**Robotic lawn mower: product brief**

**Who and why**
- For home owners who want the lawn kept short without walking behind a machine.
- It mows inside a boundary wire, returns to its dock to charge, and answers to a phone.
- Several garden brands sell it. Each has its own badge and accent colour, and none pays for new moulds.

**Work**
- Lawns up to 1,000 m², with slopes up to 20 degrees
- Cutting height from 25 to 55 mm, set without tools
- 1 hour of mowing per charge at an average of 35 W
- 20,000 a year

**Size and mass**
- At most 600 long, 420 wide and 260 mm high, to fit the dock's shelter
- At most 9 kg, carried in one hand

**Must fit**
- The 18 V slide packs of 2 and 4 Ah: 74 wide, 110 long, 45 or 65 mm high, with three blade terminals at a pitch of 12 mm. The user changes them.
- The existing dock: two sprung pins 70 mm apart and 78 mm above the ground, 21 V at 1.2 A

**Loads**
- 150 N on the carrying handle
- 3 N·m on anything turned by hand
- 4.5 N·m at a drive wheel that is held fast

**Environment and safety**
- Outdoors from spring to autumn, in sun, rain and wet clippings; IPX4
- IEC 60335-2-107: the blades stop when the mower is lifted or tilted, and a stop control can be struck without looking
- It notices obstacles that it runs into, and turns away

**Maker**
- A plastics moulder with an assembly hall. Its moulds open in two halves, with straight side slides at most: no lifters, no unscrewing cores.
- Assembly is by hand with electric screwdrivers. Motors and gear drives must be testable before they go in.

**Design reasoning**

**What the lawn asks**

I assume 8.1 kg with the pack. On 20 degrees the weight pulls back with 8.1 × 9.81 × sin 20° = 27 N, and grass adds about 7 N of rolling drag. The mower is sold with the 4 Ah pack, which holds 18 × 4 = 72 Wh. The hard cases are a stuck wheel at 4.5 N·m, a 150 N pull on the handle and a 3 N·m twist.

**Decisions**

1. **One 180 mm cut between two driven wheels.** A 230 mm cut would fit the width limit, but it meets more grass per metre, and 35 W must also feed wheels and electronics. The blades sweep 179 mm, which leaves about 96 mm from their tips to each side. At 0.37 m/s the mower covers 0.179 × 0.37 × 3,600 = 238 m² an hour.

2. **Two front casters.** A single caster is simpler, but at the centre of mass, which I put 105 mm ahead of the axle, it leaves only 104 mm of support each side; two leave 143 mm. The driven wheels are 210 × 38 mm, 332 mm apart, and steer by their difference in speed. Climbing needs 34 N of grip. With 63% of the weight on the rear that is a friction of 0.72, so each wheel has two staggered rows of 20 lugs, 7 mm high.

3. **Motors ahead of the axle.** A 42 mm motor in line with the axle would reach x = 38 mm, while the battery bay reaches 44. Moving the wheels out would leave a wider uncut strip at edges. So a long gear case puts the motor 94 mm forward, tilted up 12 degrees to clear the front floor.
   - Need: 34 N × 0.105 m = 3.6 N·m, or 1.8 per wheel. One wheel alone needs all 3.6.
   - Motor: 15 W at 3,400 rpm is 0.042 N·m. Through 101 to 1, with a quarter lost, it gives 3.2 N·m continuously; the peak is 4.5.
   - Gears: at 4.5 N·m the last mesh carries 4,500 / 32.5 = 138 N, about 26 MPa at the roots of a 12 mm wide acetal gear. Its 12-tooth pinion is loaded 4.3 times as often, so it is steel.
   - Shaft: the whole mower on one wheel bends the 12 mm shaft with 79 N × 35 mm, or 16 MPa. The outer 6001 bearing carries 79 × 71 / 36 = 156 N.

4. **Three loose blades on a disc.** A rigid bar would strike a stone with all its inertia. Each blade here weighs about 2.5 g and swings back. At 3,000 rpm it pulls on its shouldered screw with 0.0025 × 0.071 × 314² = 18 N. A 48 mm motor drives the disc directly with 0.13 N·m. The guard round it has a comb in front and an open rear for clippings.

5. **The deck moves, not the wheels.** Raising the chassis would mean moving two drives and two casters together. Instead the motor stands in a closed cup that slides on two 8 mm rods, 20 mm up and down from the middle.
   - A knob turns a lead screw through 60 and 15 teeth; 300 degrees cover all five heights.
   - The plane of the rods lies 15 mm from the screw. Beside the disc's axis they would be 47 mm away, and with a friction of 0.25 the 22 mm sleeves would jam (2 × 0.25 × 47 / 22 = 1.07).
   - The 12 mm lead can run back, so a sprung ball holds each height.

6. **A wet well inside a dry tub.** The deck hangs in a walled well. A rubber wiper round the cup keeps clippings out and a 4 mm hole drains rain. The wheel motors and all boards but the lamp's lie around it in the tub and its lid, whose 4 mm foam is squeezed to 2.8. Eighteen screws at the rim and four at the well keep it squeezed. Two membranes let the tub breathe.

7. **A shell that feels.** The shell floats 5 mm each way on four rubber mounts. Two magnets over Hall sensors give the push and its direction. A switch bar would feel only the front.

8. **Casters that report lifting.** Each caster stem slides in its bushes and drops 10 mm when the nose leaves the ground. It takes a magnet away from a sensor inside the tub, so no moving part passes the wall. A tilt sensor covers a raised tail, if it rises suddenly or beyond the slopes of the lawn.

9. **A stop that fails safe.** The 82 × 30 mm button works two normally closed channels. One clears a latch that cuts power to all three motor bridges; an open lead also means stop.

10. **Battery from behind.** The pack slides in behind a sealed, hinged door. The bay is still 66.6 mm high at its narrow inner end, for the 65 mm pack.

11. **Brand parts.** Bumper, hub caps, knob and bezel are separate mouldings that take the accent colour. A 35 mm recess underneath takes a badge.

**Leads**

Motors, sensor boards and panel each have their own plug on the main board. Four 2.2 mm leads run from the nose to one sealed plug under the tub. They hang slack, since the shell moves: three between two clamps, the lamp's from the tub's clamp to its hole in the nose block.

**Making**

- Tub, lid, shell, bumper, wheels: injection-moulded ASA, for sun. The tub needs three straight slides, for the two gear-case seats and the bay.
- Gear cases, motor cup, bridge, disc: PA6-GF30, for stiffness. Case and cover are symmetric, so one pair of moulds serves both sides.
- Guard: PP. Door and lamp lens: polycarbonate.
- First, output and height gears: moulded acetal. Second gear: metal injection moulding, reamed for a bronze bush. Motor pinion: hobbed brass.
- Wheel shaft: turned stainless steel. Caster rod: bent, zinc-plated steel, the same piece on both sides.
- Disc hub: die-cast aluminium, drilled for a cross pin. Blades: stamped, hardened and ground 420 stainless.
- Flat seals: die-cut foam. Wiper and USB cap: moulded EPDM.
- Bought: motors, pack, bearings, shaft seals, lead screw, rubber mounts, inserts and standard screws.

**Assembly and service**

1. Build, grease and run each wheel drive on the bench, then screw it on from inside the tub.
2. Fit bushes, caster rods and their magnets.
3. Close the blade motor in its cup, lower it onto the rods, and add bridge and gears.
4. Fit battery bay and boards; plug in the leads.
5. Close the lid; add knob and handle.
6. Set the shell, with its mounts, on the tub; fit caster wheels, then the bumper with its wired nose.
7. Fit guard, disc with its blades, wheels, pack and door.

Blades change with one screw each. Bumper and shell come off with their leads, once the nose plug is pulled, the tub's cable clamp is undone and their screws are out.

**Check against the brief**

| Target | Verdict |
|---|---|
| 1,000 m² | To be tested. Two hours' mowing and at least 3.3 h of charging, day and night and without overlap, give at most about two passes a day |
| 20 degrees | Torque met: 1.8 of 3.2 N·m per wheel. One wheel alone needs 3.6, above the continuous rating but below the peak. Grip on wet grass to be tested; if it stays below the 0.72 needed, the wheels need deeper lugs or more of the weight |
| Height 25 to 55 mm | Met: 20 to 60, in steps of 10 |
| 1 h at 35 W | Met by calculation: 72 / 35 = 2.06 h with the 4 Ah pack. It costs more than the 2 Ah pack, but that gives 36 / 35 = 1.03 h, with no reserve for ageing: once it has lost 3% it misses the hour |
| Size | Met: about 531 × 372 × 230 mm, within 600 × 420 × 260 |
| 9 kg | Not shown: 8.1 with the 4 Ah pack is my assumption, and the masses of all pieces have to be added up. The 2 Ah pack has five cells fewer and saves about 0.3, which makes 7.8 |
| Packs and dock | Met: both packs fit; contacts are 70 mm apart, and their flat faces run from 70 to 87 mm above the ground, for pins at 78 |
| Handle, 150 N | To be tested. In shear each of four screws takes 38 N and bears on its ear with 38 / (3.5 × 2.4) = 4.5 MPa; the grip hangs below the screws, so the pull also tilts the handle and draws on their threads |
| 3 N·m by hand | 0.75 N·m at the pinion, about 32 MPa at its teeth. The screw thrusts with up to 393 N, 187 N on each of the two nearest bridge screws and, at the top stop, 196 N on each of the lead nut's two smaller ones; pull-out to be tested |
| Stuck wheel, 4.5 N·m | Met by calculation for a short stall: 26 MPa at the output gear's teeth, and 4,500 / 16 / (4 × 4) = 18 MPa where its cross pin bears, while acetal yields at about 60. How long the motor may push, for its heat, has to be worked out |
| IPX4 and IEC 60335-2-107 | Not met: a slowly raised tail doesn't stop the blades. The rest is to be tested, including blade stopping time and foot probe |
| Obstacles | Sensing to be tested. At full speed the 5 mm float is used up in 14 ms, so the shell meets its stops before the mower stands; the force of that blow on shell and tub has to be worked out |
| Brands, limits on moulds, bench test | Met; tub and door use straight slides, and one rubber grommet a loose straight pin |
| Boundary wire, return to dock, phone | Not shown: two coils and a radio are planned, but their circuits and software are still to be designed |
| 20,000 a year | Open until moulding cycles and assembly minutes are worked out |

There are two more weak spots, and both stay open. The rubber mounts don't sense lifting, so a raised tail depends on the tilt sensor alone: on level ground the rear wheels can hang 282 × sin 20° = 96 mm up before it trips, and a hand can reach the turning blades. The tail must have lift sensing of its own before release. What has to be worked out is which part can give way when the rear wheels lose their load, since their gear cases are screwed fast to the tub, and how its movement reaches a sensor inside the sealed wall. The model that follows has no such sensing. The nose leads flex at every bump, and their life is to be tested; should they break early, they must get more slack or finer strands.

design.py (build123d, millimetres) builds the pieces and their assembly, and ends with product, the parts list, where each made piece names the folder of its shop programs. Its other words: bodies: what moves as one, the first standing still; joins: how the copies of a body hold; joints: a tree, each at 0 in the pose drawn; stops: copies that meet at the end of a range; couples: gears, screws, belts and cables; followers: pushed along until they touch; rolls: how it runs on the floor; springs: their two ends; cables: drawn only; order: each copy with the way it comes from, and how far; show: about six seconds of the product at work; along: threaded on before the wire is fixed; bends: pressed aside as the other moves; limbs: a latch, tab or flap that bends as part of its piece; yearly: how many are made in a year; spec: the ratings, loads, sizes and flows of such a product; drives: what moves each axis. Part 1 of 4:

FILE: design.py
"""Robotic lawn mower: two driven wheels, two casters, a three-blade disc and a floating shell.

The nose points to -y and the rear axle lies at y = 0. Plan outlines are lists of (x, y, corner radius).
"""

import functools
import math

from build123d import *


# Mouldings and their screws
WALL, THIN, RIB = 3.0, 2.4, 1.8
DRAFT, FINE, LEAD_IN = 1.0, 0.6, 0.4
SHUT_OFF = 3.0  # the lean of an edge along which one half of the mould shuts on the other
COVE, THIN_COVE, ROOT = WALL / 2, THIN / 2, 0.8  # the radii inside walls and at the roots of ribs
BOSS, PILOT, CLEAR = 7.4, 2.8, 3.9  # for 3.5 thread-forming screws
SMALL_BOSS, SMALL_PILOT, SMALL_CLEAR = 6.0, 2.3, 3.3  # for 2.9 thread-forming screws
BOARD, PRESS, LIGHT_PRESS = 1.6, 0.06, 0.04  # a steel ring or pin is this much larger than its seat

# Drive wheels
WHEEL_R, RIM_R, WHEEL_W, WHEEL_X = 105.0, 98.0, 38.0, 166.0
LUGS, LUG_TOP, LUG_ROOT, LUG_RAMP = 20, 4.0, 6.4, 5.0
WHEEL_WEB_Z, WHEEL_HUB_D, WHEEL_HUB_Z = -17.0, 22.0, -22.0
WHEEL_RIB, WHEEL_RIB_Z, WHEEL_RING_R = 2.1, -1.0, 30.0
SLEEVE_D, SLEEVE_NECK, SLEEVE_GROOVE = 16.0, 14.4, (-12.5, -9.5)  # the brass drive sleeve in the hub
SPOKES, CAP_SCREW_R, CAP_R, CAP_SEAT_Z = 5, 62.0, 93.5, 11.0  # the outer side of the wheel
SHAFT_D, SHAFT_HEX, SHAFT_COLLAR, SHAFT_THREAD = 12.0, 10.0, 15.0, 8.0
SLEEVE_HEX = SHAFT_HEX + 0.05
WHEEL_TEETH_TURNED = {1: 8, -1: 4}

# Gear cases, packed with grease: x runs from the axle to the motor, z outward from the face that bears on the tub
CASE_X, CASE_TILT, CASE_DEPTH, CASE_R, CASE_NOSE_R = 93.0, 12.0, 34.5, 38.0, 29.0
CASE_GASKET, CASE_FOAM, COVER_Z, CASE_BOSS_Z = 1.3, 2.0, 40.0, 18.0  # the gasket squeezed and free
STAGES = [(0.8, 12, 56), (0.8, 12, 60), (1.25, 12, 52)]  # module, pinion, wheel: 101 to 1
SHIFT, BACKLASH, GEAR_PLAY, END_FLOAT = 0.35, 0.14, 0.07, 0.2
TOOTH_DRAFT = 0.6  # of the last stage, alike and opposite on pinion and wheel
CENTRES = [m * (pinion + wheel) / 2 for m, pinion, wheel in STAGES]
SECOND_U, FIRST_U, MOTOR_U = CENTRES[2], CENTRES[2] + CENTRES[1], sum(CENTRES)
FIRST_Z, FIRST_W, FIRST_PINION_W, FACE_W, OUTPUT_W, WHEEL_GAP = 6.0, 5.0, 8.0, 7.0, 12.0, 1.5  # the gap lies between wheels that overlap
SECOND_Z = FIRST_Z + FIRST_W + WHEEL_GAP
OUTPUT_Z = SECOND_Z + FACE_W + WHEEL_GAP
FIRST_TOP, SECOND_TOP = SECOND_Z + FACE_W + 1, OUTPUT_Z + OUTPUT_W
FIRST_PIN, SECOND_PIN, PIN_Z, PIN_L, GEAR_BUSH_D, GEAR_BUSH_L = 4.0, 5.0, 2.0, 35.0, 8.0, 20.0
GEAR_BUSH_SEAT, GEAR_BUSH_BORE = GEAR_BUSH_D - 0.03, SECOND_PIN + 0.06  # the seat closes the bore to its running size
INNER_BEARING_Z, GEAR_FOOT_Z, CROSS_PIN_Z, OUTER_BEARING_Z, SEAL_Z = -2.0, 6.4, 17.5, 34.0, 44.0
CASE_SCREWS = [(-14.5, 38.0), (-14.5, -38.0), (95.0, 31.2), (95.0, -31.2)]
CASE_MOUNTS = [(42.0, 26.0), (42.0, -26.0), (-23.5, 0.0)]  # screwed from inside the tub
AXLE_SPIGOT, MOTOR_SPIGOT, SPIGOT_L, MOTOR_SEAT = 33.0, 48.0, 5.0, 56.0
MOTOR_D, MOTOR_L, MOTOR_PCD, MOTOR_PILOT, MOTOR_SHAFT = 42.0, 55.0, 25.0, 16.0, 4.0  # 42 mm brushless motor

# Casters: the stem is the z axis; the axle's lock nut is only run snug against its bearings and their cross pin
CASTER_X, CASTER_Y, TRAIL, CASTER_R, CASTER_W = 103.0, -298.0, 16.0, 40.0, 37.0
ROD_SIZE, ROD_D = 8.0, 7.94  # threads, bearings and bushes of 8 on a 5/16 in rod, which slides in them once it is plated
ROD_BEND, ROD_OFFSET, ROD_ARM_Z, ROD_TIP, ROD_TOP = 12.0, 30.5, 88.0, 18.0, 150.0
CASTER_SEAM, CASTER_GROOVES, CASTER_SCREW_R, CASTER_BOSS_Z, ROD_THREAD = 12.0, 20, 25.0, -4.0, 12.0
AXLE_BEARINGS = (-12.5, 0.5)  # 608 bearings

# Lift sensing: each stem turns and slides in two plain bushes, and drops with its magnet when the nose leaves the ground
DROP, STEM_PIN_Z, THRUST_T, STEM_CAP_L = 10.0, 103.0, 1.6, 10.0
BUSH_D, BUSH_L, BUSH_FLANGE_D, BUSH_FLANGE_T = 10.0, 9.5, 15.0, 1.0
BUSH_FACES = (STEM_PIN_Z + 1 + THRUST_T, ROD_TOP - STEM_CAP_L - DROP)
POD_D, POD_FLOOR_Z, POD_BOSS_D = 34.0, 127.0, 16.4
LIFT_MAGNET_D, LIFT_MAGNET_L, STEM_CAP_D, STEM_CAP_HEX = 15.0, 5.0, 14.0, 19.0

# Cutting deck, at the middle height of 40
DISC_Y, BLADE_Z, LIFT, SHOULDER = -164.0, 40.0, 20.0, 1.2
DISC_R, DISC_Z, DISH_Z, DISH_R, PAD_Z = 73.0, 45.0, 56.0, 19.5, BLADE_Z + SHOULDER
PIVOT_R, SPARE_R, HUB_SCREW_R, DISC_TURNED = 64.0, 62.0, 13.5, 76.5
BLADE_L, BLADE_W, BLADE_T, BLADE_HOLE, BLADE_PITCH, BEVEL = 36.0, 18.0, 0.61, 6.5, 14.0, 20.0
BLADE_HEADINGS = [204.5, 238.5, 353.5]
HUB_Z, HUB_D, HUB_FLANGE, HUB_BOSS, HUB_TOP, HUB_PIN_Z, HUB_PIN_D = 59.0, 37.0, 6.0, 18.0, 73.0, 69.0, 3.0
GATE_ROOM = 1.0  # the motor's shaft stops this far short of the disc, over the mark of its gate
BLADE_INSERT, POST_INSERT = (5.6, 5.7), (8.0, 12.7)  # hole and length of heat-set inserts M4 and M6
GUARD_RIM_Z, GUARD_Z, GUARD_FLARE, GUARD_FRONT_R, GUARD_REAR_Y = 36.0, 66.0, 12.0, 94.5, -76.0
GUARD = [(85, -60), (104.5, -140, 260), (103.5, -197, 70), (88, -222, 13)]
COMB = [(7.7, -270.5), (22.3, -268.5), (36, -264), (51, -248), (65, -239), (79, -226)]
GUARD_SCREW_R, GUARD_SCREW_ANGLES = 26.0, (30, 150, 270)
CUP_D, CUP_Z, CUP_TOP, CAP_GASKET, CAP_FOAM = 62.0, 80.0, 128.0, 1.0, 1.5
CUP_SCREW_R, CUP_SCREW_ANGLES, CUP_LEAD, CUP_LEAD_HOLE = 34.0, (90, 215, 325), (-12.0, -8.0), 18.0  # the hole passes the motor's plug
CUP_SKIRT_Z, WIPER_HOLE, WIPER_LIP = 73.6, 68.0, 60.4
GUARD_RIBS, GUARD_STEP_X = (7.7, 22.3), 38.0
SPINDLE_D, SPINDLE_L, SPINDLE_PCD, SPINDLE_SHAFT = 48.0, 42.0, 36.0, 8.0  # 48 mm brushless motor

# Height gear
GUIDE_AT, GUIDE_D, GUIDE_L, SLEEVE_Z, SLEEVE_L = (40.0, -196.0), 8.0, 75.0, 124.0, 22.0  # 15 from the lead screw, or the deck would jam
KNOB_MODULE, KNOB_TEETH, SCREW_TEETH, LEAD = 1.25, 60, 15, 12.0
SCREW_Y = DISC_Y - KNOB_MODULE * (KNOB_TEETH + SCREW_TEETH) / 2
KNOB_SWING = LIFT / LEAD * 360 * SCREW_TEETH / KNOB_TEETH
BRIDGE_Z, BRIDGE_FOOT_Z, KNOB_GEAR_Z, TURRET_Z, KNOB_Z, KNOB_TOP = 174.0, 112.0, 177.0, 186.2, 190.0, 226.0
GEAR_HUB_Z, GEAR_PEG_Z = TURRET_Z - 0.8, BRIDGE_Z - 0.3
BRIDGE_LEGS = [(42, -136), (-42, -136), (25, -214.5), (-25, -214.5)]
DETENT_R, DETENT_ANGLE, DETENT_HOLE, BALL_D, DETENT_FLOOR = 28.0, 45.0, 4.0, 6.0, 160.0
BALL_Z = KNOB_GEAR_Z - math.sqrt(BALL_D**2 - DETENT_HOLE**2) / 2
STUB_D, STUB_FLATS, STUB_TOP, UPSTAND_D, UPSTAND_Z = 12.0, 9.0, 203.0, 22.0, 196.0

# Tub
REAR_Y, STEP_Y, STEP_TOP, REAR_FLOOR_Z, FRONT_FLOOR_Z, PAN_Z = 38.0, -73.0, 110.0, 62.0, 96.0, 92.0
FLANGE_Z, RIM_Z, TONGUE_Z = 157.0, 160.0, 163.2
TUB = [(87.5, REAR_Y, 10), (87.5, -127, 8), (117, -127, 14), (117, -217, 14), (83, -217, 8), (83, -306, 10)]
FLANGE = [
    (56, 119, 8), (84, 108, 10), (121, 108, 8), (135, 95, 8), (135, 80, 8), (117, 57, 8), (131, 47, 3), (131, 40, 3), (101, 36, 3),
    (101, -113, 4), (127, -116, 12), (127, -166, 6), (135, -171, 5), (135, -183, 5), (127, -188, 6), (127, -209, 6), (135, -216, 8),
    (135, -292, 20), (116, -320, 16), (78, -317, 8), (63.5, -331, 7), (49, -317, 8),
]
PAN = [(43, -238, 4), (43, -261, 20), (52, -281, 30), (53, -302, 3)]
WELL = [(56, -119, 16), (56, -228, 16)]
WELL_NOTCH_X, NOTCH_W, NOTCH_Z = -20.0, 11.0, 148.0
WELL_SCREWS, WEEP_AT, WEEP_D, DRAIN = [(30, -111.5), (30, -235.5)], (0.0, -126.0), 4.0, 2.5
HOUSING_X, HOUSING_Z, HOUSING_FRONT, FIN_PITCH, BADGE_Y, BADGE_D = 50.7, 36.0, (-62.0, -47.0), 20.3, -12.0, 35.0
LEG = [(69, 31), (82, 31), (92, 39.5), (107.5, 39.5), (107.5, 45), (101.5, 45), (101.5, 50.7), (96, 56), (86, 76), (69, 76)]
LEG_ROOM = [(71.4, 37.4, 2.3), (79.5, 37.4), (83.6, 35.5, 2.3), (91, 42), (99.2, 42, 2.3), (99.2, 49.6, 2.3), (94, 54.6), (84.5, 73.6, 2.3), (71.4, 73.6, 2.3)]
LEG_SLOPE = [(56, REAR_FLOOR_Z), (74, 108)]
USB_AT, USB_Z, TETHER_AT = (69.0, -11.0), 63.0, (69.0, -43.5)
BREATHERS, BREATHER_D = [(22.5, -274), (-22.5, -274)], 18.5
SOCKET_AT, SOCKET_THREAD, SOCKET_FLANGE, SOCKET_L, SOCKET_BORE, PLUG_D, PLUG_L = (0.0, -273.0), 12.0, 1.5, 14.0, 9.0, 14.0, 8.0
NOSE_LEAD_D, NOSE_LEAD_PITCH = 2.2, 2.3
CLAMP_SQUEEZE = 0.9  # of a lead's diameter
CLAMP_PITCH, CLAMP_GAP, TUB_CLAMP, NOSE_CLAMP = 16.4, 4.8, (-289.5, 83.0), (-334.0, 71.0)  # y and z of each clamp's seat
FRONT_POST, REAR_POST, POST_SEAT_Z, POST_D, POST_L, FLOAT = (115.0, -248.0), (120.5, 87.0), 126.0, 15.0, 30.0, 5.0
POST_BOSS, POST_TAB, POST_TAB_Z, POST_WAIST, POST_SINK = 15.0, 20.0, 135.0, (6.0, 13.0, 22.0), 1.5
LID_SCREWS = [(40, 45.5), (95, 25), (95, -50), (106, -119.5), (90.5, -272)]
LID_FRONT_SCREW, LID_EAR_D = (21, -313.2), 12.0
LID_DEEP_SCREWS, LID_SIDE_SCREW, LID_SIDE_Z = [(63.5, -321), (123.5, -219)], (128.5, -177), 172.0
PLATE_RIBS = [  # one comb of ribs on the rear plate
    (x, y, 0.9) for x, y in ((19, 111), (19, 52), (21, 52), (21, 111), (59, 111), (59, 52), (61, 52), (61, 83), (104, 83), (104, 85), (61, 85), (61, 113))
]
HANDLE_Z, HANDLE_SCREWS = 130.0, [(48.5, 96), (76.5, 99.5)]
HANDLE = [(81, 77.5, 2), (80.5, 94, 2), (71, 95, 1), (71, 103, 2), (54, 117.5, 8)]
HANDLE_OPENING = [(54, 87.5, 3), (54, 110, 6)]
HOLDER_LEGS, HOLDER_FOOT_Z, HOLDER_Z = [(62, -60), (62, 22)], 82.0, 116.0

# Battery bay, for 20 V slide packs of 2 and 4 Ah
BAY_X, BAY_Z, BAY_TOP, BAY_END_Y, RAIL_Z, RAIL_X = 44.0, 40.0, 112.0, -42.0, 103.5, 31.5
FRAME_X, FRAME_Z, FRAME_TOP, FRAME_Y, FRAME_EDGE_Y = 65.0, 31.0, 121.0, 39.2, 49.5
BAY_SCREWS, BAY_BOSS_Y, BAY_COVE = [(60, 70), (60, 112)], 45.0, 1.0
TERMINAL_PITCH, TERMINAL_T, TERMINAL_Z = 12.0, 1.21, 103.0
PACK_W, PACK_L, PACK_Z = 74.0, 110.0, 43.5  # the 4 Ah pack, 65 high
DOOR_X, DOOR_Z, DOOR_TOP, DOOR_Y, DOOR_STEP_Y, DOOR_END_Y = 54.0, 35.0, 117.0, 43.6, 68.0, 81.0
HINGE_AT, HINGE_SCREW, BRACKET_Z, DOOR_SWING, LATCH_Z, LATCH_Y = (87.0, 54.0), (82.5, 35.0), 46.5, 80.0, 91.0, 66.5
HOOK_W, HOOK_BARB = 14.0, 2.3
HOOK_X, HINGE_BORE, ARM_Z, FINGER_L = -DOOR_X - 3.7, 4.3, (BRACKET_Z + THIN + 0.3, REAR_FLOOR_Z - 0.3), math.dist(HINGE_AT, HINGE_SCREW)
FINGER_HEADING = DOOR_SWING + math.degrees(
    math.atan2(HINGE_SCREW[1] - HINGE_AT[1], HINGE_SCREW[0] - HINGE_AT[0]) + math.asin((BOSS / 2 + 1) / FINGER_L)
)

# Lid and console
LID_Z, SEAL_T, CONSOLE_Z, BEZEL_Z, STOP_TOP, STOP_TRAVEL = 166.0, 4.0, 215.0, 221.0, 230.0, 5.0
CONSOLE = [(60, 31, 12), (60, -93, 12)]
BEZEL = [(57.5, 28.5, 10), (57.5, -72, 6)]
BEZEL_SCREWS = [(51, 20), (51, -64)]
STOP_Y, STOP_L, STOP_W, STOP_WELL_Z, STOP_SPRING_X = -2.0, 82.0, 30.0, 203.5, 26.0
STOP_FLANGE_Z, STOP_MAGNET_Z, STOP_MAGNET_L = BEZEL_Z - 4, STOP_WELL_Z + STOP_TRAVEL + 0.3, 5.0
STOP_STEM_D, STOP_GUIDE_TOP, STOP_PLAY = 11.4, 222.3, 0.15
KEY_Y, KEY_PITCH, KEY_SWITCH, KEY_WEB, LAMP_Y = -46.0, 22.0, 5.0, (18.6, 14.4, 5.2), -60.0
KEYPAD_TONGUE, KEYPAD_GROOVE = (2.0, 1.2), (1.6, 1.8)  # width and depth
RAIN_PINS, RAIN_Z, RAIN_NUT_Z, TAG_T, TAG_L = [(7, -81), (-7, -81)], 214.2, 211.0, 0.5, 7.0

# Boards
MAIN_Z, MAIN_Y, MAIN_SIZE, MAIN_HOLES = 125.0, -18.0, (140, 92), [(65, -26), (65, 26), (22, -41), (22, 41)]
LOOP_Z, LOOP_Y, LOOP_SIZE, LOOP_HOLES = 112.0, -254.0, (150, 24), [(54, 0)]
LIFT_Y, LIFT_SIZE, LIFT_HOLES, LIFT_SENSOR, LIFT_PLUG = -291.0, (158, 16), [(62, 0)], (75.8, -3.5), (20, 0)
PANEL_Z, PANEL_Y, PANEL_SIZE, PANEL_HOLES = 197.0, -30.0, (100, 78), [(45, 0), (22, -35)]
HALL_Z, HALL_AT, HALL_SIZE, HALL_HOLES = 156.0, (92.0, -172.0), (22, 42), [(0, 16), (0, -16)]
LAMP_SIZE, LAMP_BOARD_Y = (36, 26), -381.0
MAIN_PLUGS = {  # x, y on the board, and height
    "battery": (9, -38, 9), "left motor": (50, -38, 10), "right motor": (-50, -38, 10), "blade motor": (-8.5, -38, 10), "loop": (33, -38, 6),
    "nose": (-65, -8, 7), "left Hall": (65, 10, 6), "right Hall": (-65, 10, 6), "USB": (55, 39, 6), "panel": (0, 39, 6),
    "lift": (65, -6, 6),
}
PANEL_NETS = ["+3V3", "RAIN", "STOP1", "STOP2", "POWER", "START", "KEY3", "KEY4", "LIGHT1", "LIGHT2", "LIGHT3", "GND"]
LOOP_PLUG, PANEL_PLUG, RAIN_PLUG, HALL_PLUG, LAMP_PLUG = (30, 0), (0, 12), (34, -29), (-3.5, 0), (10, 6)

# Shell and bumper
SKIRT_Z, SEAM_Z, TAIL_Z, SHELL_WALL, SHELL_GAP = 40.0, 95.0, 165.0, 3.5, 0.3
ARCH_AT, ARCH_R, ARCH_X, FENDER_X = (-4.0, 101.0), 120.5, 141.0, 160.0
NOSE_Y, TAIL_Y, SHELL_X, SKIRT_FRONT = -398.0, 137.0, 185.3, (-251.0, -256.0)
SHELL_PLAN = [(52, NOSE_Y, 260), (141, -368, 75), (172, -332, 70), (186.5, -235, 600), (177, -40, 3000), (172, 120, 42), (45, TAIL_Y, 500)]
SHELL_ROWS = [  # z at the nose, z at the tail, nose, tail, half width, lean of the wall
    (SKIRT_Z, SKIRT_Z, -399.5, 138.5, 186.9, 0),
    (67, 67, -398.8, 137.8, 186.2, 2),
    (SEAM_Z, SEAM_Z, NOSE_Y, TAIL_Y, SHELL_X, 3),
    (121, 125, -395.5, 136, 183.9, 6),
    (144, 153, -388, 134.3, 181.2, 14),
    (163, 177, -373, 130.5, 176, 26),
    (177, 195, -352, 122, 167, 44),
    (187, 206, -327, 110, 153, 62),
    (194, 213, -301, 96, 135, 73),
    (200, 217, -274, 82, 114, 80),
    (205, 219, -247, 69, 92, 83),
    (209, 220, -220, 57, 69, 85),
]
SCOOP, SCOOP_Z = [(195, -213), (166, -171, 12), (165, -143, 5), (195, -133)], 113.0
DIAL_R, DIAL_HOLE_R, DIAL_Z, MAGNET_Z = 46.0, 36.0, 205.0, 172.0
MAGNET_AT = (HALL_AT[0] - 5, HALL_AT[1] - 5)  # off the sensors, so the sum of their fields gives a push along the mower and the difference one across it
BUMPER_CHAMFER, BUMPER_CHAMFER_Z, TUBE_SLOPE = 20.0, 52.0, 1.3
TUBES = [(171.3, -261, 117, -5), (160, -308.7, 130, -9), (129.5, -347, 130, -54), (67.5, -358, 136, -90)]  # x, y, top, way to the wall
SLANTED = [(TUBES[1], 66, 7), (TUBES[2], 70, 12.6)]  # cut back to clear the casters: height of the foot, distance to the rim
TUBE_D, TUBE_BORE = 12.0, 9.0
NOSE_X, NOSE_Z, NOSE_FRONT, NOSE_SCREW, PORT_SCREWS = 49.0, 62.0, -393.0, (54.5, -363.0), [(0, -352.5), (22, -373), (-22, -373)]
CONTACT_X, CONTACT_W, CONTACT_T, CONTACT_Z, CONTACT_SCREW_Y = 35.0, 14.0, 0.46, 68.0, -378.0
LENS_W, LAMP_LEAD_AT, LAMP_LEAD_HOLE = 40.0, (10.0, -361.0), 8.0  # the hole passes the lamp's plug
CONTACT_TAG_L, CONTACT_TAG_TURN = 10.5, 20.0


def both(points):
    """The points and their twins across the centreline."""
    return [(side * p[0], *p[1:]) for p in points for side in (1, -1)]


def whole(half):
    """A symmetric outline from its +x half."""
    return [*half, *((-p[0], *p[1:]) for p in reversed(half) if p[0])]


def oblong(width, length, radius=0.0, at=(0, 0)):
    return [(at[0] + i * width / 2, at[1] + j * length / 2, radius) for i, j in ((1, -1), (1, 1), (-1, 1), (-1, -1))]


def between(x0, x1, y0, y1, radius=0.0):
    return oblong(abs(x1 - x0), abs(y1 - y0), radius, ((x0 + x1) / 2, (y0 + y1) / 2))


def polar(radius, angle, at=(0, 0)):
    return (at[0] + radius * math.cos(math.radians(angle)), at[1] + radius * math.sin(math.radians(angle)))


def lean_over(height):
    """How far a shut-off leans over that height."""
    return height * math.tan(math.radians(SHUT_OFF))


def strip(start, end, width):
    """The outline of a straight rib from start to end."""
    heading = math.degrees(math.atan2(end[1] - start[1], end[0] - start[0]))
    return [polar(width / 2, heading + turn, p) for p, turn in ((start, -90), (end, -90), (end, 90), (start, 90))]


def corners_of(corners):
    """Each corner with its radius, the ways to its neighbours, and +1 if it points outward."""
    points = [Vector(c[0], c[1]) for c in corners]
    area = sum(a.cross(b).Z for a, b in zip(points, points[1:] + points[:1]))
    for k, point in enumerate(points):
        back, on = (points[k - 1] - point).normalized(), (points[(k + 1) % len(points)] - point).normalized()
        yield point, (*corners[k], 0)[2], back, on, math.copysign(1, on.cross(back).Z * area)


def grown(corners, by):
    """The outline moved outward."""
    moved = []
    for point, radius, back, on, outward in corners_of(corners):
        point -= (back + on).normalized() * (outward * by / math.sin(math.radians(back.get_angle(on)) / 2))
        moved.append((point.X, point.Y, radius and max(radius + outward * by, 1.0)))
    return moved


def outline(corners):
    """The sketch of an outline with rounded corners."""
    bends = []
    for point, radius, back, on, _ in corners_of(corners):
        half = math.radians(back.get_angle(on)) / 2
        reach = radius / math.tan(half)
        bends.append((point + back * reach, point + (back + on).normalized() * (radius / math.sin(half) - radius), point + on * reach))
    edges = []
    for (start, middle, end), following in zip(bends, bends[1:] + bends[:1]):
        if (end - start).length > 1e-6:
            edges.append(Edge.make_three_point_arc(start, middle, end))
        if (following[0] - end).length > 1e-6:
            edges.append(Edge.make_line(end, following[0]))
    face = Face(Wire(edges))
    return face if face.normal_at().Z > 0 else -face


def laid(solid, along):
    """Turns what was drawn along z: along "X" a sketch is (y, z), along "Y" it is (x, z)."""
    return {"Z": solid, "X": solid.moved(Plane.YZ.location), "Y": solid.moved(Plane.XZ.location)}[along]


def prism(sketch, start, end, draft=DRAFT, edge=0.0, along="Z"):
    """An extrusion that has the sketch's size at start and narrows toward end, where its edge may be rounded."""
    start, end = (-start, -end) if along == "Y" else (start, end)
    face = (sketch if isinstance(sketch, Face) else outline(sketch)).moved(Pos(Z=start))
    solid = Solid.extrude(face, (0, 0, end - start))
    if draft:
        sides = [f for f in solid.faces() if abs(f.normal_at().Z) < 0.5]
        solid = solid.draft(sides, Plane((0, 0, start), z_dir=(0, 0, end - start)), draft)
    if edge:
        solid = solid.fillet(edge, solid.faces().sort_by(Axis.Z)[-1 if end > start else 0].edges())
    return laid(solid, along)


def peg(at, diameter, start, end, draft=FINE, along="Z"):
    """A round extrusion that has its diameter at start and narrows toward end."""
    start, end = (-start, -end) if along == "Y" else (start, end)
    base, height = Plane((at[0], at[1], start), x_dir=(1, 0, 0), z_dir=(0, 0, end - start)), abs(end - start)
    tip = diameter / 2 - height * math.tan(math.radians(draft))
    return laid(Solid.make_cone(diameter / 2, tip, height, base) if draft else Solid.make_cylinder(diameter / 2, height, base), along)


def twins(*solids):
    """The solids and their mirror images across the centreline."""
    return [*solids, *(s.mirror(Plane.YZ) for s in solids)]


def pad(*args, **kwargs):
    add(prism(*args, **kwargs))


def pocket(*args, **kwargs):
    add(prism(*args, **kwargs), mode=Mode.SUBTRACT)


def cut(solids):
    add(solids, mode=Mode.SUBTRACT)


def bosses(*rows, draft=FINE, along="Z"):
    """Adds bosses, a row (places, diameter at the tip, root, tip) for each kind; they widen toward the root."""
    add([peg(at, diameter, tip, root, -draft, along) for places, diameter, root, tip in rows for at in places])


def holes(*rows, draft=0.0, along="Z"):
    """Cuts holes, a row (places, diameter at the mouth, mouth, floor) for each kind."""
    cut([peg(at, diameter, mouth, floor, draft, along) for places, diameter, mouth, floor in rows for at in places])


def cored(*rows, along="Z"):
    """Cuts deep holes, with draft."""
    holes(*rows, draft=FINE, along=along)


def seats(*rows):
    """Cuts the seats of bearings, seals and pins, each with a lead-in at its mouth."""
    holes(*rows)
    holes(
        *((places, diameter + 2 * LEAD_IN, mouth, mouth + math.copysign(LEAD_IN, floor - mouth)) for places, diameter, mouth, floor in rows),
        draft=45,
    )


def sharp_edges(sign):
    """The sharp inside (+1) or outside (-1) edges of what is built so far."""
    sides = {}
    for face in faces():
        for edge in face.edges():
            sides.setdefault(edge, []).append((face.normal_at(edge @ 0.5), edge % 0.5))
    return [edge for edge, ((one, way), *others) in sides.items() if any(sign * one.cross(way).dot(other) > 0.5 for other, _ in others)]


def on_level(edge, level, axis=Axis.Z):
    return all(abs((edge @ share).dot(axis.direction) - level) < 0.01 for share in (0, 0.3, 0.6))


def coves(radius, *levels, axis=Axis.Z, within=None):
    """Rounds the inside corners of what is built so far: those that lie at these levels, or those within a solid."""
    fillet([e for e in sharp_edges(1) if (within.is_inside(e @ 0.5) if within else any(on_level(e, level, axis) for level in levels))], radius)


def turned(profile):
    """Revolves a half section of (r, z, corner radius) about z."""
    return Solid.revolve(outline(profile).moved(Plane.XZ.location), 360, Axis.Z)


def rooted(at, diameter, root, tip, draft):
    """A round extrusion that hangs from a wall, with a cove at its root."""
    radius, foot = diameter / 2, diameter / 2 + THIN_COVE + 0.3
    end = radius - (root - tip) * math.tan(math.radians(draft))
    return turned([(0, tip), (end, tip), (radius, root, THIN_COVE), (foot, root), (foot, root + 1), (0, root + 1)]).moved(Pos(*at))


def disc_at(at, diameter):
    """The sketch of a circle."""
    return Face(Wire.make_circle(diameter / 2, Plane((*at, 0))))


def flatted(diameter, across):
    """The sketch of a shaft with two flats."""
    with BuildSketch() as shaft:
        Circle(diameter / 2)
        Rectangle(across, 2 * diameter, mode=Mode.INTERSECT)
    return shaft.face()


def hexagon(flats):
    """The outline of a hexagon with a flat on +x."""
    return [polar(flats / math.sqrt(3), angle) for angle in range(30, 360, 60)]


def teeth(module, count, shift=0.0, gap_first=False, backlash=BACKLASH):
    """The sketch of a 20 degree involute spur gear, with a tooth (or a gap) on +x."""
    pitch, pressure = module * count / 2, math.radians(20)
    base, root, tip = pitch * math.cos(pressure), pitch + module * (shift - 1.25), pitch + module * (shift + 1)
    involute = lambda angle: math.tan(angle) - angle
    thickness = module * (math.pi / 2 + 2 * shift * math.tan(pressure)) - backlash / 2
    half = lambda r: math.degrees(thickness / (2 * pitch) + involute(pressure) - involute(math.acos(min(base / r, 1))))
    foot = base if base > root + 0.1 else root
    edges, step = [], 360 / count
    for k in range(count):
        middle = (k + gap_first / 2) * step
        for side in (-1, 1):
            edges.append(Edge.make_three_point_arc(*(polar(r, middle + side * half(r)) for r in (foot, (foot + tip) / 2, tip))))
            if root < foot:
                edges.append(Edge.make_line(*(polar(r, middle + side * half(foot)) for r in (root, foot))))
        edges.append(Edge.make_line(polar(tip, middle - half(tip)), polar(tip, middle + half(tip))))
        edges.append(Edge.make_line(polar(root, middle + half(foot)), polar(root, middle + step - half(foot))))
    face = Face(Wire(edges))
    return face if face.normal_at().Z > 0 else -face


def case_place(side):
    """Where the gear case on that side lies."""
    return Plane((side * CASE_X, 0, WHEEL_R), x_dir=(0, *polar(1, 180 - CASE_TILT)), z_dir=(side, 0, 0)).location


def on_tub_side(u, v=0.0):
    """The (y, z) of a point of the gear case."""
    return polar(v, 90 - CASE_TILT, polar(u, 180 - CASE_TILT, (0, WHEEL_R)))


# ---------------------------------------------------------------- chassis


@functools.cache
def tub_body(wall=0.0):
    """The sealed box of the tub: its outside, or with a wall its room."""
    plan, top = grown(whole(TUB), -wall), TONGUE_Z + wall
    shaft = prism(plan, top, HOUSING_Z - 5, FINE)
    front, nose = HOUSING_FRONT
    side = grown([(REAR_Y + 9, 72), (REAR_Y + 9, HOUSING_Z), (nose, HOUSING_Z, 9), (front - 5.8, 72)], -wall)
    across = grown(whole([(HOUSING_X + 1, 72), (HOUSING_X - 2.7, HOUSING_Z, 4.5)]), -wall)
    with BuildPart() as body:
        pad(plan, top, FRONT_FLOOR_Z + wall, FINE, edge=4.5 - wall)
        pad(grown(whole(PAN), 1 - wall), FRONT_FLOOR_Z + wall + 1, PAN_Z + wall, 10)
        add(shaft & prism(between(-100, 100, STEP_Y - 1 + wall, 60), STEP_TOP, REAR_FLOOR_Z + wall))
        add(shaft & prism(side, -60, 60, 0, along="X") & prism(across, -80, 60, 0, along="Y"))
    return body.part


def floor_recesses(wall=0.0):
    """The hollows in the underside of the rear floor, or with a wall what they raise inside."""
    start = REAR_FLOOR_Z + wall
    deep = lambda plan, depth, draft: prism(grown(plan, wall * math.tan(math.radians(45 - draft / 2))), start, start + depth, draft)
    return [
        deep(between(-74, -51.4, -27, 32, 5.5), 6, 25),
        deep(oblong(26, 45, 11, USB_AT), 5, 25),
        deep(between(51.4, 60, -23, -14.5), 4, 3),
        deep(between(-18, 18, -90, -64, 0), 10, 20),
        *twins(deep(between(76, 100, -56, -38, 3), 17, DRAFT)),
    ]


def leg(wall=0.0):
    """The hollow leg that hangs under the rear plate beside the battery door."""
    (foot_y, foot_z), (knee_y, knee_z) = LEG_SLOPE
    side = grown([(20, 175), (20, foot_z), (foot_y, foot_z), (knee_y, knee_z), (knee_y + 1, 175)], -wall)
    return prism(LEG_ROOM if wall else LEG, TONGUE_Z if wall else FLANGE_Z, foot_z - 1, FINE) & prism(side, 60, 120, 0, along="X")


def rear_wedge():
    """The draft under the rear plate, along the way of the mould's slide."""
    return prism(
        [(REAR_Y - 2, FLANGE_Z + 1), (REAR_Y - 2, FLANGE_Z - 0.9), (FLANGE[0][1] + 1, FLANGE_Z), (FLANGE[0][1] + 1, FLANGE_Z + 1)], -70, 70,
        0, along="X",
    ) & prism(whole(FLANGE), FLANGE_Z - 2, RIM_Z, 0)


def side_wedge():
    """The draft under the flange over a gear case."""
    return prism(
        [(80, FLANGE_Z + 1), (80, FLANGE_Z - 0.6), (128, FLANGE_Z), (128, FLANGE_Z + 1)], TUB[1][1] - 1, REAR_Y - 0.5, 0, along="Y",
    ) & prism(whole(FLANGE), FLANGE_Z - 2, RIM_Z, 0)


def step_cove():
    """The round in the corner where the rear box drops from the front floor."""
    wall = lambda z: (STEP_Y - 1 + (STEP_TOP - z) * math.tan(math.radians(DRAFT)), z)
    z, half = FRONT_FLOOR_Z, TUB[0][0] - 5.5
    section = [(STEP_Y, z + 1), (STEP_Y, z - 3), wall(z - 3), (*wall(z), COVE), (STEP_Y - 4, z), (STEP_Y - 4, z + 1)]
    return prism(section, -half, half, 0, along="X")


def post_tab_at():
    return polar(POST_TAB, 139, REAR_POST)

@functools.cache
def make_tub():
    floor, rear_floor = FRONT_FLOOR_Z + WALL, REAR_FLOOR_Z + WALL
    casters, posts = both([(CASTER_X, CASTER_Y)]), both([FRONT_POST])
    pod_foot, pod_crown = BUSH_FACES[0] + BUSH_FLANGE_T, BUSH_FACES[1] - BUSH_FLANGE_T
    pod_under, mount_x = POD_FLOOR_Z - WALL, CASE_X - SPIGOT_L
    clamp_y, clamp_z = TUB_CLAMP
    clamp_screws = both([(CLAMP_PITCH / 2, clamp_y)])
    side_x, motor_at = TUB[0][0], on_tub_side(MOTOR_U)
    mounts = [on_tub_side(*at) for at in CASE_MOUNTS]
    with BuildPart() as room:
        add(tub_body(WALL))
        fillet([edge for edge in sharp_edges(-1) if edge.center().Z < RIM_Z], COVE - 0.1)
        cut(floor_recesses(WALL))
    with BuildPart() as leg_room:
        add(leg(THIN))
        fillet([edge for edge in sharp_edges(-1) if edge.center().Z < rear_floor], THIN_COVE)
    with BuildPart() as collar:
        pad(whole(TUB), TONGUE_Z, FLANGE_Z - 5, FINE)
        pad(whole(FLANGE), FLANGE_Z, RIM_Z, 0)
        coves(COVE, FLANGE_Z, RIM_Z)
        pad(whole(PLATE_RIBS), RIM_Z - 1, RIM_Z + 7)
        coves(ROOT, RIM_Z)
    with BuildPart() as tub:
        add(tub_body())
        coves(COVE, REAR_FLOOR_Z)
        add(step_cove())
        add([rear_wedge(), *twins(side_wedge())])
        coves(COVE, within=prism(whole(FLANGE), FLANGE_Z - 2, FLANGE_Z - 0.3, 0))
        add([collar.part, *twins(leg())])

        # Pods for the casters and the front shell posts, with their webs
        add([rooted(at, POD_D, FLANGE_Z, pod_under, FINE) for at in casters])
        bosses((casters, POD_BOSS_D, pod_under + 1, pod_foot))
        add([prism(strip(at, polar(15, way, at), 2.4), pod_under + 1, pod_foot + 2, FINE) for at in casters for way in (90, 270)])
        add(twins(prism(strip(casters[0], polar(15, 0, casters[0]), 2.4), pod_under + 1, pod_foot + 2, FINE)))
        add([rooted(at, 2 * FLOAT + POST_BOSS + 2 * THIN, FLANGE_Z, POST_SEAT_Z - WALL, 7) for at in posts])
        add(twins(prism(between(105.5, 125, FRONT_POST[1], -223.5, 1.5), FLANGE_Z, POST_SEAT_Z + 2, FINE)))
        add(
            twins(
                prism(strip((78, CASTER_Y + 2), (CASTER_X, CASTER_Y), 2.8), FLANGE_Z, pod_foot + 2, FINE),
                prism(strip((80, FRONT_POST[1]), FRONT_POST, 2.4), FLANGE_Z, POST_SEAT_Z + 1, FINE),
            )
        )

        # Gussets under the flange and ribs under the rear arms
        gusset = prism([(112, FLANGE_Z + 1), (124.5, FLANGE_Z + 1), (124.5, FLANGE_Z - 4), (112, 120)], -220, -120, 0, along="Y")
        add(twins(*(gusset & prism(between(110, 130, y - 1.1, y + 1.1), FLANGE_Z, 118, FINE) for y in (-202, -176, -138))))
        add(twins(*(prism(strip(a, b, 1.8), FLANGE_Z, FLANGE_Z - 10) for a, b in (((91, 60), (107, 73)), ((101, 47), (113, 60))))))
        bosses((both(LID_DEEP_SCREWS), BOSS, FLANGE_Z, 145), (both([post_tab_at()]), BOSS, FLANGE_Z, POST_TAB_Z + THIN))

        # Seats for the gear cases and for the battery bay
        add(
            twins(
                peg(motor_at, MOTOR_SEAT, CASE_X, side_x - 6, -FINE, "X"),
                peg(on_tub_side(0), 38.4, CASE_X, side_x - 3, -DRAFT, "X"),
                *(peg(at, 9.6, mount_x, side_x - 3, -DRAFT, "X") for at in mounts),
            )
        )
        pad(between(-HOUSING_X + 2.4, HOUSING_X - 2.4, HOUSING_Z + 0.2, 70, 3.5), REAR_Y - 2.5, REAR_Y + 0.2, 0, along="Y")
        pad(between(-66, 66, REAR_FLOOR_Z + 0.5, FRAME_TOP, 3), REAR_Y - 2.5, REAR_Y + 0.2, 0, along="Y")
        bosses((both(BAY_SCREWS), SMALL_BOSS, REAR_Y - 1, BAY_BOSS_Y), along="Y")
        bosses(([HINGE_AT], 8.6, 90, REAR_FLOOR_Z), ([HINGE_SCREW], BOSS - 1, REAR_FLOOR_Z + 2, BRACKET_Z + THIN))

        # Fins and clamp bosses of the underside
        fin = lambda x, y0, y1, z: prism(
            [(y0, z + 1), (y0 + 6, z - 5, 5), (y1 - 4, z - 5, 4), (y1, z + 1)], x - 3, x + 3, 0, along="X",
        ) & prism(between(x - 1.2, x + 1.2, y0 - 2, y1 + 2), z + 1, z - 6, 3)
        add(
            [
                fin(k * FIN_PITCH, 4 if k else 7.5, 27, HOUSING_Z)
                for k in range(-2, 3)
            ] + [fin(-79.5, -10, 30, REAR_FLOOR_Z), fin(80, 10, 28, REAR_FLOOR_Z)]
        )
        add(twins(prism(between(2 * FIN_PITCH, HOUSING_X - 5, 20.4, 21.8), HOUSING_Z + 1, HOUSING_Z - 1.5, 0)))
        bosses((clamp_screws, SMALL_BOSS, PAN_Z + 1, clamp_z))
        pad(oblong(12, 2.4, 0, (0, clamp_y)), PAN_Z + 1, clamp_z + CLAMP_GAP)

        # Hollow it
        cut(room.part)
        cut(floor_recesses())
        cut(twins(leg_room.part))
        cut([prism(disc_at(at, POD_D - 2 * THIN), RIM_Z, POD_FLOOR_Z, FINE, edge=THIN_COVE) for at in casters])
        bosses((casters, POD_BOSS_D - 1, POD_FLOOR_Z - 1, pod_crown))
        holes((posts, 2 * FLOAT + POST_BOSS, RIM_Z, FLANGE_Z))
        cut([prism(disc_at(at, 2 * FLOAT + POST_BOSS), FLANGE_Z, POST_SEAT_Z, 7, edge=ROOT) for at in posts])
        cut(
            twins(
                prism(
                    between(107.8, 122.7, FRONT_POST[1] + 4, -226), RIM_Z, POST_SEAT_Z + 2 + THIN, FINE,
                ) - peg(FRONT_POST, 27, RIM_Z, POST_SEAT_Z, -FINE)
            )
        )

        # Every pocket that is open to the rain drains
        cut(twins(prism(oblong(3, 8, 0, (FRONT_POST[0], FRONT_POST[1] + 12)), RIM_Z, POST_SEAT_Z + 2 + THIN, 0.5)))
        holes(
            (both([polar(11.2, way, casters[0]) for way in (45, 315)]), 4, pod_under, POD_FLOOR_Z),
            (both([polar(8.3, way, FRONT_POST) for way in (245, 295)]), DRAIN, POST_SEAT_Z - WALL, POST_SEAT_Z + 12),
            (both([(74, 40.5)]), DRAIN, REAR_FLOOR_Z, REAR_FLOOR_Z + THIN),
        )

        # Badge, recesses and the USB socket's seat
        holes(([(0, BADGE_Y)], BADGE_D, HOUSING_Z, HOUSING_Z + 0.6))
        pad(between(-69, -60, 2, 22, 1), REAR_FLOOR_Z + 6, REAR_FLOOR_Z + 5, 0)
        holes(([(-57.5, -17)], 6.5, REAR_FLOOR_Z + 5, REAR_FLOOR_Z + 7.2))
        pad(oblong(17, 34, 7, USB_AT), REAR_FLOOR_Z + 5.5, USB_Z, 2)
        pocket(oblong(12.2, 24.2, 2, USB_AT), REAR_FLOOR_Z + 9, USB_Z + 2.5)
        pocket(oblong(7, 14.6, 1, USB_AT), USB_Z + 3, USB_Z, 0)

        # The well that walls the deck off from the electronics
        with BuildPart():
            pad(whole(WELL), TONGUE_Z, floor - 1, -0.5)
            pad(grown(whole(WELL), 2.5), floor, floor - 1, 0)
            coves(COVE, floor)
            pocket(grown(whole(WELL), -2.4), TONGUE_Z, floor, 0.5, edge=COVE)
            pocket(grommet_section(), WELL[0][1] - 6, WELL[0][1] + 4, 0, along="Y")
        bosses(
            (both([GUIDE_AT]), 13, floor, SLEEVE_Z - LIFT),
            ([(0, SCREW_Y)], 9.6, floor, floor + 4),
            (BRIDGE_LEGS, BOSS, floor, BRIDGE_FOOT_Z),
        )
        holes(([(0, DISC_Y)], WIPER_HOLE, FRONT_FLOOR_Z, floor), ([WEEP_AT], WEEP_D, FRONT_FLOOR_Z, floor))

        # Four pillars, cored from below and tied to the well, take the screws that hold the lid down on the well's seal
        bosses((both(WELL_SCREWS), BOSS, floor - 1, LID_Z), draft=DRAFT)
        for (x, y), (_, wall_y, _) in zip(WELL_SCREWS, WELL):
            add(twins(prism(strip((x, y), (x, wall_y + math.copysign(1, wall_y - y)), 1.6), RIM_Z - 1, floor - 1, -0.5)))
        holes((both(WELL_SCREWS), 6, PAN_Z, LID_Z - 15), draft=DRAFT)
        cored((both(WELL_SCREWS), PILOT, LID_Z, LID_Z - 13))

        # Bosses inside and on the flange
        loop_screws = [(x, LOOP_Y + y) for x, y in both(LOOP_HOLES)]
        *on_floor, on_recess = both(HOLDER_LEGS)
        bosses(
            (loop_screws, SMALL_BOSS, floor - 1, LOOP_Z),
            (on_floor, BOSS, rear_floor - 1, HOLDER_FOOT_Z),
            ([on_recess], BOSS, rear_floor + 5, HOLDER_FOOT_Z),
            ([TETHER_AT], BOSS, rear_floor - 1, rear_floor + 9),
            ([HINGE_AT], 8, REAR_FLOOR_Z + 1, REAR_FLOOR_Z + 9),
            (both([*LID_SCREWS, *LID_DEEP_SCREWS]), BOSS, RIM_Z - 1, LID_Z),
            (both(HANDLE_SCREWS), BOSS, RIM_Z - 1, RIM_Z + 7),
        )
        root_levels = (rear_floor, floor, POD_FLOOR_Z, FLANGE_Z, RIM_Z)
        fillet([edge for edge in sharp_edges(1) if edge.is_closed and any(on_level(edge, level) for level in root_levels)], ROOT)
        bosses((both([LID_FRONT_SCREW]), BOSS, RIM_Z - 1, LID_Z))
        cored(
            (BRIDGE_LEGS, PILOT, BRIDGE_FOOT_Z, floor),
            (loop_screws, SMALL_PILOT, LOOP_Z, floor),
            (on_floor, PILOT, HOLDER_FOOT_Z, rear_floor),
            ([on_recess], PILOT, HOLDER_FOOT_Z, rear_floor + 6),
            ([TETHER_AT], PILOT, REAR_FLOOR_Z, rear_floor + 7),
            (both(LID_SCREWS), PILOT, LID_Z, FLANGE_Z),
            (both(LID_DEEP_SCREWS), PILOT, LID_Z, 147),
            (both([LID_FRONT_SCREW]), PILOT, LID_Z, FLANGE_Z + 1.3),
            (both(HANDLE_SCREWS), PILOT + 0.1, RIM_Z + 7, FLANGE_Z - 1),
            (both([post_tab_at()]), PILOT, POST_TAB_Z + THIN, FLANGE_Z),
            (clamp_screws, SMALL_PILOT, clamp_z, PAN_Z + 1),
            ([HINGE_SCREW], SMALL_PILOT, BRACKET_Z + THIN, REAR_FLOOR_Z - 1),
            (casters, BUSH_D - 0.6, pod_crown, pod_foot),
        )

        # Seats of bushes, rods and posts, breathers and the nose socket
        seats(
            (casters, BUSH_D - PRESS, pod_foot, BUSH_FACES[0] + BUSH_L + 0.5),
            (casters, BUSH_D - PRESS, pod_crown, BUSH_FACES[1] - BUSH_L - 0.5),
            ([HINGE_AT], 4 - PRESS, REAR_FLOOR_Z, REAR_FLOOR_Z + 7.5),
            (both([GUIDE_AT]), GUIDE_D - PRESS, SLEEVE_Z - LIFT, floor),
            ([(0, SCREW_Y)], 6.3, floor + 4, floor),
        )
        holes(
            (posts, 6.4, POST_SEAT_Z - WALL, RIM_Z),
            (both([LID_SIDE_SCREW]), CLEAR, FLANGE_Z, RIM_Z),
            (both([REAR_POST]), 2 * FLOAT + POST_BOSS, FLANGE_Z, RIM_Z),
            (BREATHERS, BREATHER_D + 1, PAN_Z, PAN_Z + 0.5),
            (BREATHERS, 9, PAN_Z, PAN_Z + WALL),
            ([SOCKET_AT], SOCKET_THREAD + 0.3, PAN_Z, PAN_Z + WALL),
        )

        # What the three slides form
        cut(
            twins(
                peg(motor_at, MOTOR_SPIGOT + 0.3, side_x - 6, CASE_X, -FINE, "X"),
                peg(motor_at, MOTOR_SPIGOT + 3.1, CASE_X, CASE_X - 2.8, 0, "X"),
                peg(motor_at, MOTOR_SPIGOT + 3.7, CASE_X, CASE_X - 0.5, 31, "X"),
                peg(on_tub_side(0), AXLE_SPIGOT + 0.3, side_x - 0.3, CASE_X, -FINE, "X"),
            )
        )
        cut(twins(*(peg(at, CLEAR + 0.1, mount_x, side_x - 6, FINE, "X") for at in mounts)))
        pocket(between(-BAY_X - 0.4, BAY_X + 0.4, BAY_Z - 0.4, BAY_TOP + 0.4, 4.4), REAR_Y - 6, REAR_Y + 1, -FINE, along="Y")
        holes((both(BAY_SCREWS), SMALL_PILOT, BAY_BOSS_Y, REAR_Y - 1.5), along="Y")

        # Coves round the gear cases' seats, beside the pillars' ties and in the notch of each leg
        zones = twins(
            peg(motor_at, MOTOR_SEAT + 1, side_x - 1.5, side_x + 0.5, 0, "X") - peg(motor_at, MOTOR_SEAT - 1, side_x - 2, CASE_X, 0, "X"),
            peg(on_tub_side(0), 39.5, side_x - 1.5, side_x + 0.5, 0, "X"),
            *(prism(oblong(4, 12, 0, (x, (y + wall_y) / 2)), 125, 135, 0) for (x, y), (_, wall_y, _) in zip(WELL_SCREWS, WELL)),
            prism(oblong(2, 2, 0, LEG[5]), 100, 120, 0),
        )
        fillet([edge for edge in sharp_edges(1) if any(zone.is_inside(edge @ 0.5) for zone in zones)], ROOT)
    return tub.part


def grommet_section(grow=0.0):
    """The notch in the well's wall, as (x, z)."""
    half = NOTCH_W / 2 + grow
    return [
        (WELL_NOTCH_X + half + 0.6, TONGUE_Z),
        (WELL_NOTCH_X + half, NOTCH_Z - grow, half - 1),
        (WELL_NOTCH_X - half, NOTCH_Z - grow, half - 1),
        (WELL_NOTCH_X - half - 0.6, TONGUE_Z),
    ]


def make_well_grommet():
    """It goes over the finished lead by its slit, which the notch then squeezes shut."""
    wall_y = WELL[0][1]
    with BuildPart() as grommet:
        pad(grommet_section(0.4), wall_y + 2.2, wall_y - 4.6, 0, along="Y")
        low = [(x, min(z, RIM_Z - 0.5), *r) for x, z, *r in grommet_section(2)]
        pad(low, wall_y + 0.2, wall_y + 2.2, 0, along="Y")
        pad(low, wall_y - 2.6, wall_y - 4.6, 0, along="Y")
        cut([prism(between(-40, 0, RIM_Z - 0.5, LID_Z), a, b, 0, along="Y") for a, b in ((wall_y + 0.2, wall_y + 3), (wall_y - 2.6, wall_y - 5))])
        holes(([(WELL_NOTCH_X, NOTCH_Z + NOTCH_W / 2)], 5, wall_y + 3, wall_y - 5), along="Y")
        pocket(oblong(0.8, 9, 0, (WELL_NOTCH_X, wall_y)), NOTCH_Z + NOTCH_W / 2, NOTCH_Z - 3, 0)
    return grommet.part


def seal_land(plan, wall):
    """Outer and inner outline of the flat seal on a wall's top."""
    return grown(plan, 2 - wall / 2), grown(plan, -2 - wall / 2)


def flat_seal(outer, inner, thickness):
    with BuildPart() as seal:
        extrude(outline(outer), thickness)
        extrude(outline(inner), thickness, mode=Mode.SUBTRACT)
    return seal.part


def make_lid_seal():
    return flat_seal(*seal_land(whole(TUB), WALL), SEAL_T)


def make_well_seal():
    return flat_seal(*seal_land(whole(WELL), THIN), SEAL_T)


def key_places():
    return [((k - 1.5) * KEY_PITCH, KEY_Y) for k in range(4)]


def lamp_places():
    return [(k * KEY_PITCH / 2, LAMP_Y) for k in (-1, 0, 1)]


def hall_screws():
    return both([(HALL_AT[0] + x, HALL_AT[1] + y) for x, y in HALL_HOLES])


def lift_screws():
    return [(x, LIFT_Y + y) for x, y in both(LIFT_HOLES)]


def lid_screws():
    return both([*LID_SCREWS, LID_FRONT_SCREW, *LID_DEEP_SCREWS])


def panel_screws():
    return [(x, PANEL_Y + y) for x, y in both(PANEL_HOLES)]


@functools.cache
def make_lid():
    top, deck = LID_Z + THIN, CONSOLE_Z - THIN
    turret = grown(whole(WELL), -5.2)
    stop_well = oblong(STOP_L + 6, STOP_W + 6, 11, (0, STOP_Y))
    with BuildPart() as lid:
        pad(grown(whole(TUB), 12), LID_Z, top, 0)
        add([peg(at, LID_EAR_D, LID_Z, top, 0) for at in both(LID_DEEP_SCREWS)] + twins(prism(between(57.5, 69.5, -321, -310), LID_Z, top, 0)))
        add(twins(prism(oblong(LID_EAR_D, LID_EAR_D, 3, LID_SIDE_SCREW), LID_Z, top, 0)))
        add([peg(at, POD_D + 4, LID_Z, top, 0) for at in both([(CASTER_X, CASTER_Y)])])  # roofs over the caster pods

        # Two channels hold the seals
        for plan, wall in ((whole(TUB), WALL), (whole(WELL), THIN)):
            outer, inner = seal_land(plan, wall)
            add(prism(grown(outer, 2), LID_Z, RIM_Z + 0.3) - prism(grown(outer, 0.3), LID_Z, RIM_Z, -DRAFT))
            add(prism(grown(inner, -0.3), LID_Z, RIM_Z + 0.3) - prism(grown(inner, -2), LID_Z, RIM_Z, -DRAFT))

        # Turret over the height gear, and console
        pad(grown(turret, THIN), top, TURRET_Z + THIN, edge=4)
        pocket(turret, LID_Z, TURRET_Z, edge=1.6)
        bosses(([(0, DISC_Y)], UPSTAND_D, TURRET_Z + 1, UPSTAND_Z))  # rises under the knob, and keeps the rain from its stub
        cored(([(0, DISC_Y)], UPSTAND_D - 3.6, UPSTAND_Z, TURRET_Z + THIN))
        coves(ROOT, TURRET_Z + THIN)
        pad(whole(CONSOLE), top, CONSOLE_Z, 1.5, edge=2)
        pocket(grown(whole(CONSOLE), -THIN), LID_Z, deck, 1.5, edge=THIN_COVE)
        coves(THIN_COVE, top)
        coves(ROOT, LID_Z)

        # The stop button lands on four ribs in its well, which is closed below and drains by a gutter to the rear
        gutter = between(-2.5, 2.5, STOP_Y + 12, CONSOLE[0][1] + 2)
        pad(grown(stop_well, THIN), deck, STOP_WELL_Z - THIN)
        coves(THIN_COVE, deck)
        pad(between(-2.5 - THIN, 2.5 + THIN, STOP_Y + 12, CONSOLE[0][1] - 2), deck, STOP_WELL_Z - THIN)
        cut([prism(stop_well, CONSOLE_Z, STOP_WELL_Z, edge=THIN_COVE), prism(gutter, CONSOLE_Z, STOP_WELL_Z)])
        bosses((both([(STOP_SPRING_X, STOP_Y)]), 4.4, STOP_WELL_Z, STOP_WELL_Z + 6))
        add(twins(*(prism(oblong(2, 5, 0, (4, STOP_Y + end * (STOP_W / 2 + 1.5))), STOP_WELL_Z - 1, STOP_FLANGE_Z - STOP_TRAVEL) for end in (1, -1))))

        # Two cheeks guide the button's stem, so that a push at its front or rear edge takes it all the way down
        cheek = STOP_STEM_D / 2 + STOP_PLAY + (STOP_GUIDE_TOP - STOP_MAGNET_Z) * math.tan(math.radians(FINE))
        add([prism(oblong(2.4, 4.6, 0, (0, STOP_Y + end * (cheek + 2.3))), STOP_GUIDE_TOP, STOP_WELL_Z - 1, -FINE) for end in (1, -1)])

        # The keypad's tongue seals in a groove
        add(keypad_rim(4.4, deck - 1.2, deck + 1, 0))
        cut(keypad_rim(KEYPAD_GROOVE[0], CONSOLE_Z, CONSOLE_Z - KEYPAD_GROOVE[1]))

        # Openings for knob, keys and lights, and the tray of the rain pins
        holes(([(0, DISC_Y)], STUB_D + 0.5, TURRET_Z, TURRET_Z + THIN), (key_places() + lamp_places(), 6, deck, CONSOLE_Z))
        cut([prism(oblong(*KEY_WEB, at), CONSOLE_Z, CONSOLE_Z - 0.6, 0) for at in key_places()])
        pocket(oblong(32, 13, 6, (0, RAIN_PINS[0][1])), CONSOLE_Z, RAIN_Z, 0)
        bosses((RAIN_PINS, 8.6, deck + 1, RAIN_NUT_Z))
        holes((RAIN_PINS, 3.1, RAIN_NUT_Z, RAIN_Z), (RAIN_PINS, 7.2, RAIN_Z, RAIN_Z - 0.5))

        # Screw bosses
        bosses(
            (both(BEZEL_SCREWS), SMALL_BOSS, deck + 1, deck - 9),
            (panel_screws(), SMALL_BOSS, deck + 1, PANEL_Z + BOARD),
            (hall_screws() + lift_screws(), SMALL_BOSS, LID_Z + 1, HALL_Z + BOARD),
            (both([LID_SIDE_SCREW]), BOSS, LID_Z + 1, RIM_Z),
            (both([LID_SIDE_SCREW]), BOSS, top - 1, LID_SIDE_Z),
        )
        cored(
            (both(BEZEL_SCREWS), SMALL_PILOT, CONSOLE_Z, deck - 7),
            (panel_screws(), SMALL_PILOT, PANEL_Z + BOARD, deck - 1.5),
            (hall_screws() + lift_screws(), SMALL_PILOT, HALL_Z + BOARD, LID_Z + 0.5),
            (both([LID_SIDE_SCREW]), PILOT, RIM_Z, LID_SIDE_Z),
        )
        holes((lid_screws() + both(WELL_SCREWS), CLEAR, LID_Z, top))
    return lid.part


def make_bezel():
    plate = BEZEL_Z - 2
    with BuildPart() as bezel:
        pad(whole(BEZEL), CONSOLE_Z, BEZEL_Z, 4, edge=2)
        pocket(grown(whole(BEZEL), -2), CONSOLE_Z, plate, 4)
        bosses((both(BEZEL_SCREWS), 8.6, plate + 1, CONSOLE_Z))
        add(keypad_rim(RIB, plate + 1, CONSOLE_Z + 1.5, 0))
        holes((both(BEZEL_SCREWS), 6, BEZEL_Z, CONSOLE_Z + 2), draft=DRAFT)
        holes((both(BEZEL_SCREWS), SMALL_CLEAR, CONSOLE_Z, BEZEL_Z))
        pocket(oblong(STOP_L + 0.6, STOP_W + 0.6, 8.3, (0, STOP_Y)), plate, BEZEL_Z, 0)
        cut([prism(oblong(15, 11, 3.5, at), plate, BEZEL_Z, 0) for at in key_places()])
        holes((lamp_places(), 4.6, plate, BEZEL_Z))
    return bezel.part


def keypad_plan(grow=0.0):
    return grown(between(-45.5, 45.5, -67.5, -34, 4), grow)


def keypad_rim(width, start, end, draft=DRAFT):
    """A band that runs round the keypad just inside its edge."""
    return prism(keypad_plan(width / 2 - 1.4), start, end, draft) - prism(keypad_plan(-width / 2 - 1.4), start, end, -draft)


def make_keypad():
    with BuildPart() as keypad:
        pad(keypad_plan(), CONSOLE_Z, CONSOLE_Z + 1.5, 0)
        add(keypad_rim(KEYPAD_TONGUE[0], CONSOLE_Z, CONSOLE_Z - KEYPAD_TONGUE[1], 0))
        add([prism(oblong(14, 10, 3, at), CONSOLE_Z + 1.5, BEZEL_Z + 1, 2, edge=1) for at in key_places()])
        cut([prism(oblong(*KEY_WEB, at), CONSOLE_Z, CONSOLE_Z + 0.8, 0) for at in key_places()])
        bosses((key_places(), 4.4, CONSOLE_Z + 1.2, PANEL_Z + BOARD + KEY_SWITCH + 0.5), (lamp_places(), 4, CONSOLE_Z + 1, BEZEL_Z))
    return keypad.part


def make_stop_button():
    plan, flange = oblong(STOP_L, STOP_W, 8, (0, STOP_Y)), STOP_FLANGE_Z + 2
    with BuildPart() as button:
        pad(plan, flange, STOP_TOP, FINE, edge=3)
        pad(grown(plan, 2.2), STOP_FLANGE_Z, flange, 0)
        pocket(grown(plan, -2), STOP_FLANGE_Z, STOP_TOP - 2.2, FINE, edge=1)
        bosses(
            ([(0, STOP_Y)], STOP_STEM_D, STOP_TOP - 2, STOP_MAGNET_Z),
            (both([(STOP_SPRING_X, STOP_Y)]), 4.4, STOP_TOP - 2, STOP_TOP - 8),
        )
        cored(([(0, STOP_Y)], 8.3, STOP_MAGNET_Z, STOP_MAGNET_Z + STOP_MAGNET_L), ([(0, STOP_Y)], 7, STOP_MAGNET_Z, STOP_TOP - 2.2))
    return button.part


RAIN_PIN = [(0, 2), (2.5, 2), (3, 1.5), (3, 0), (1.5, 0), (1.5, -7.6), (1.1, -8), (0, -8)]  # r, z
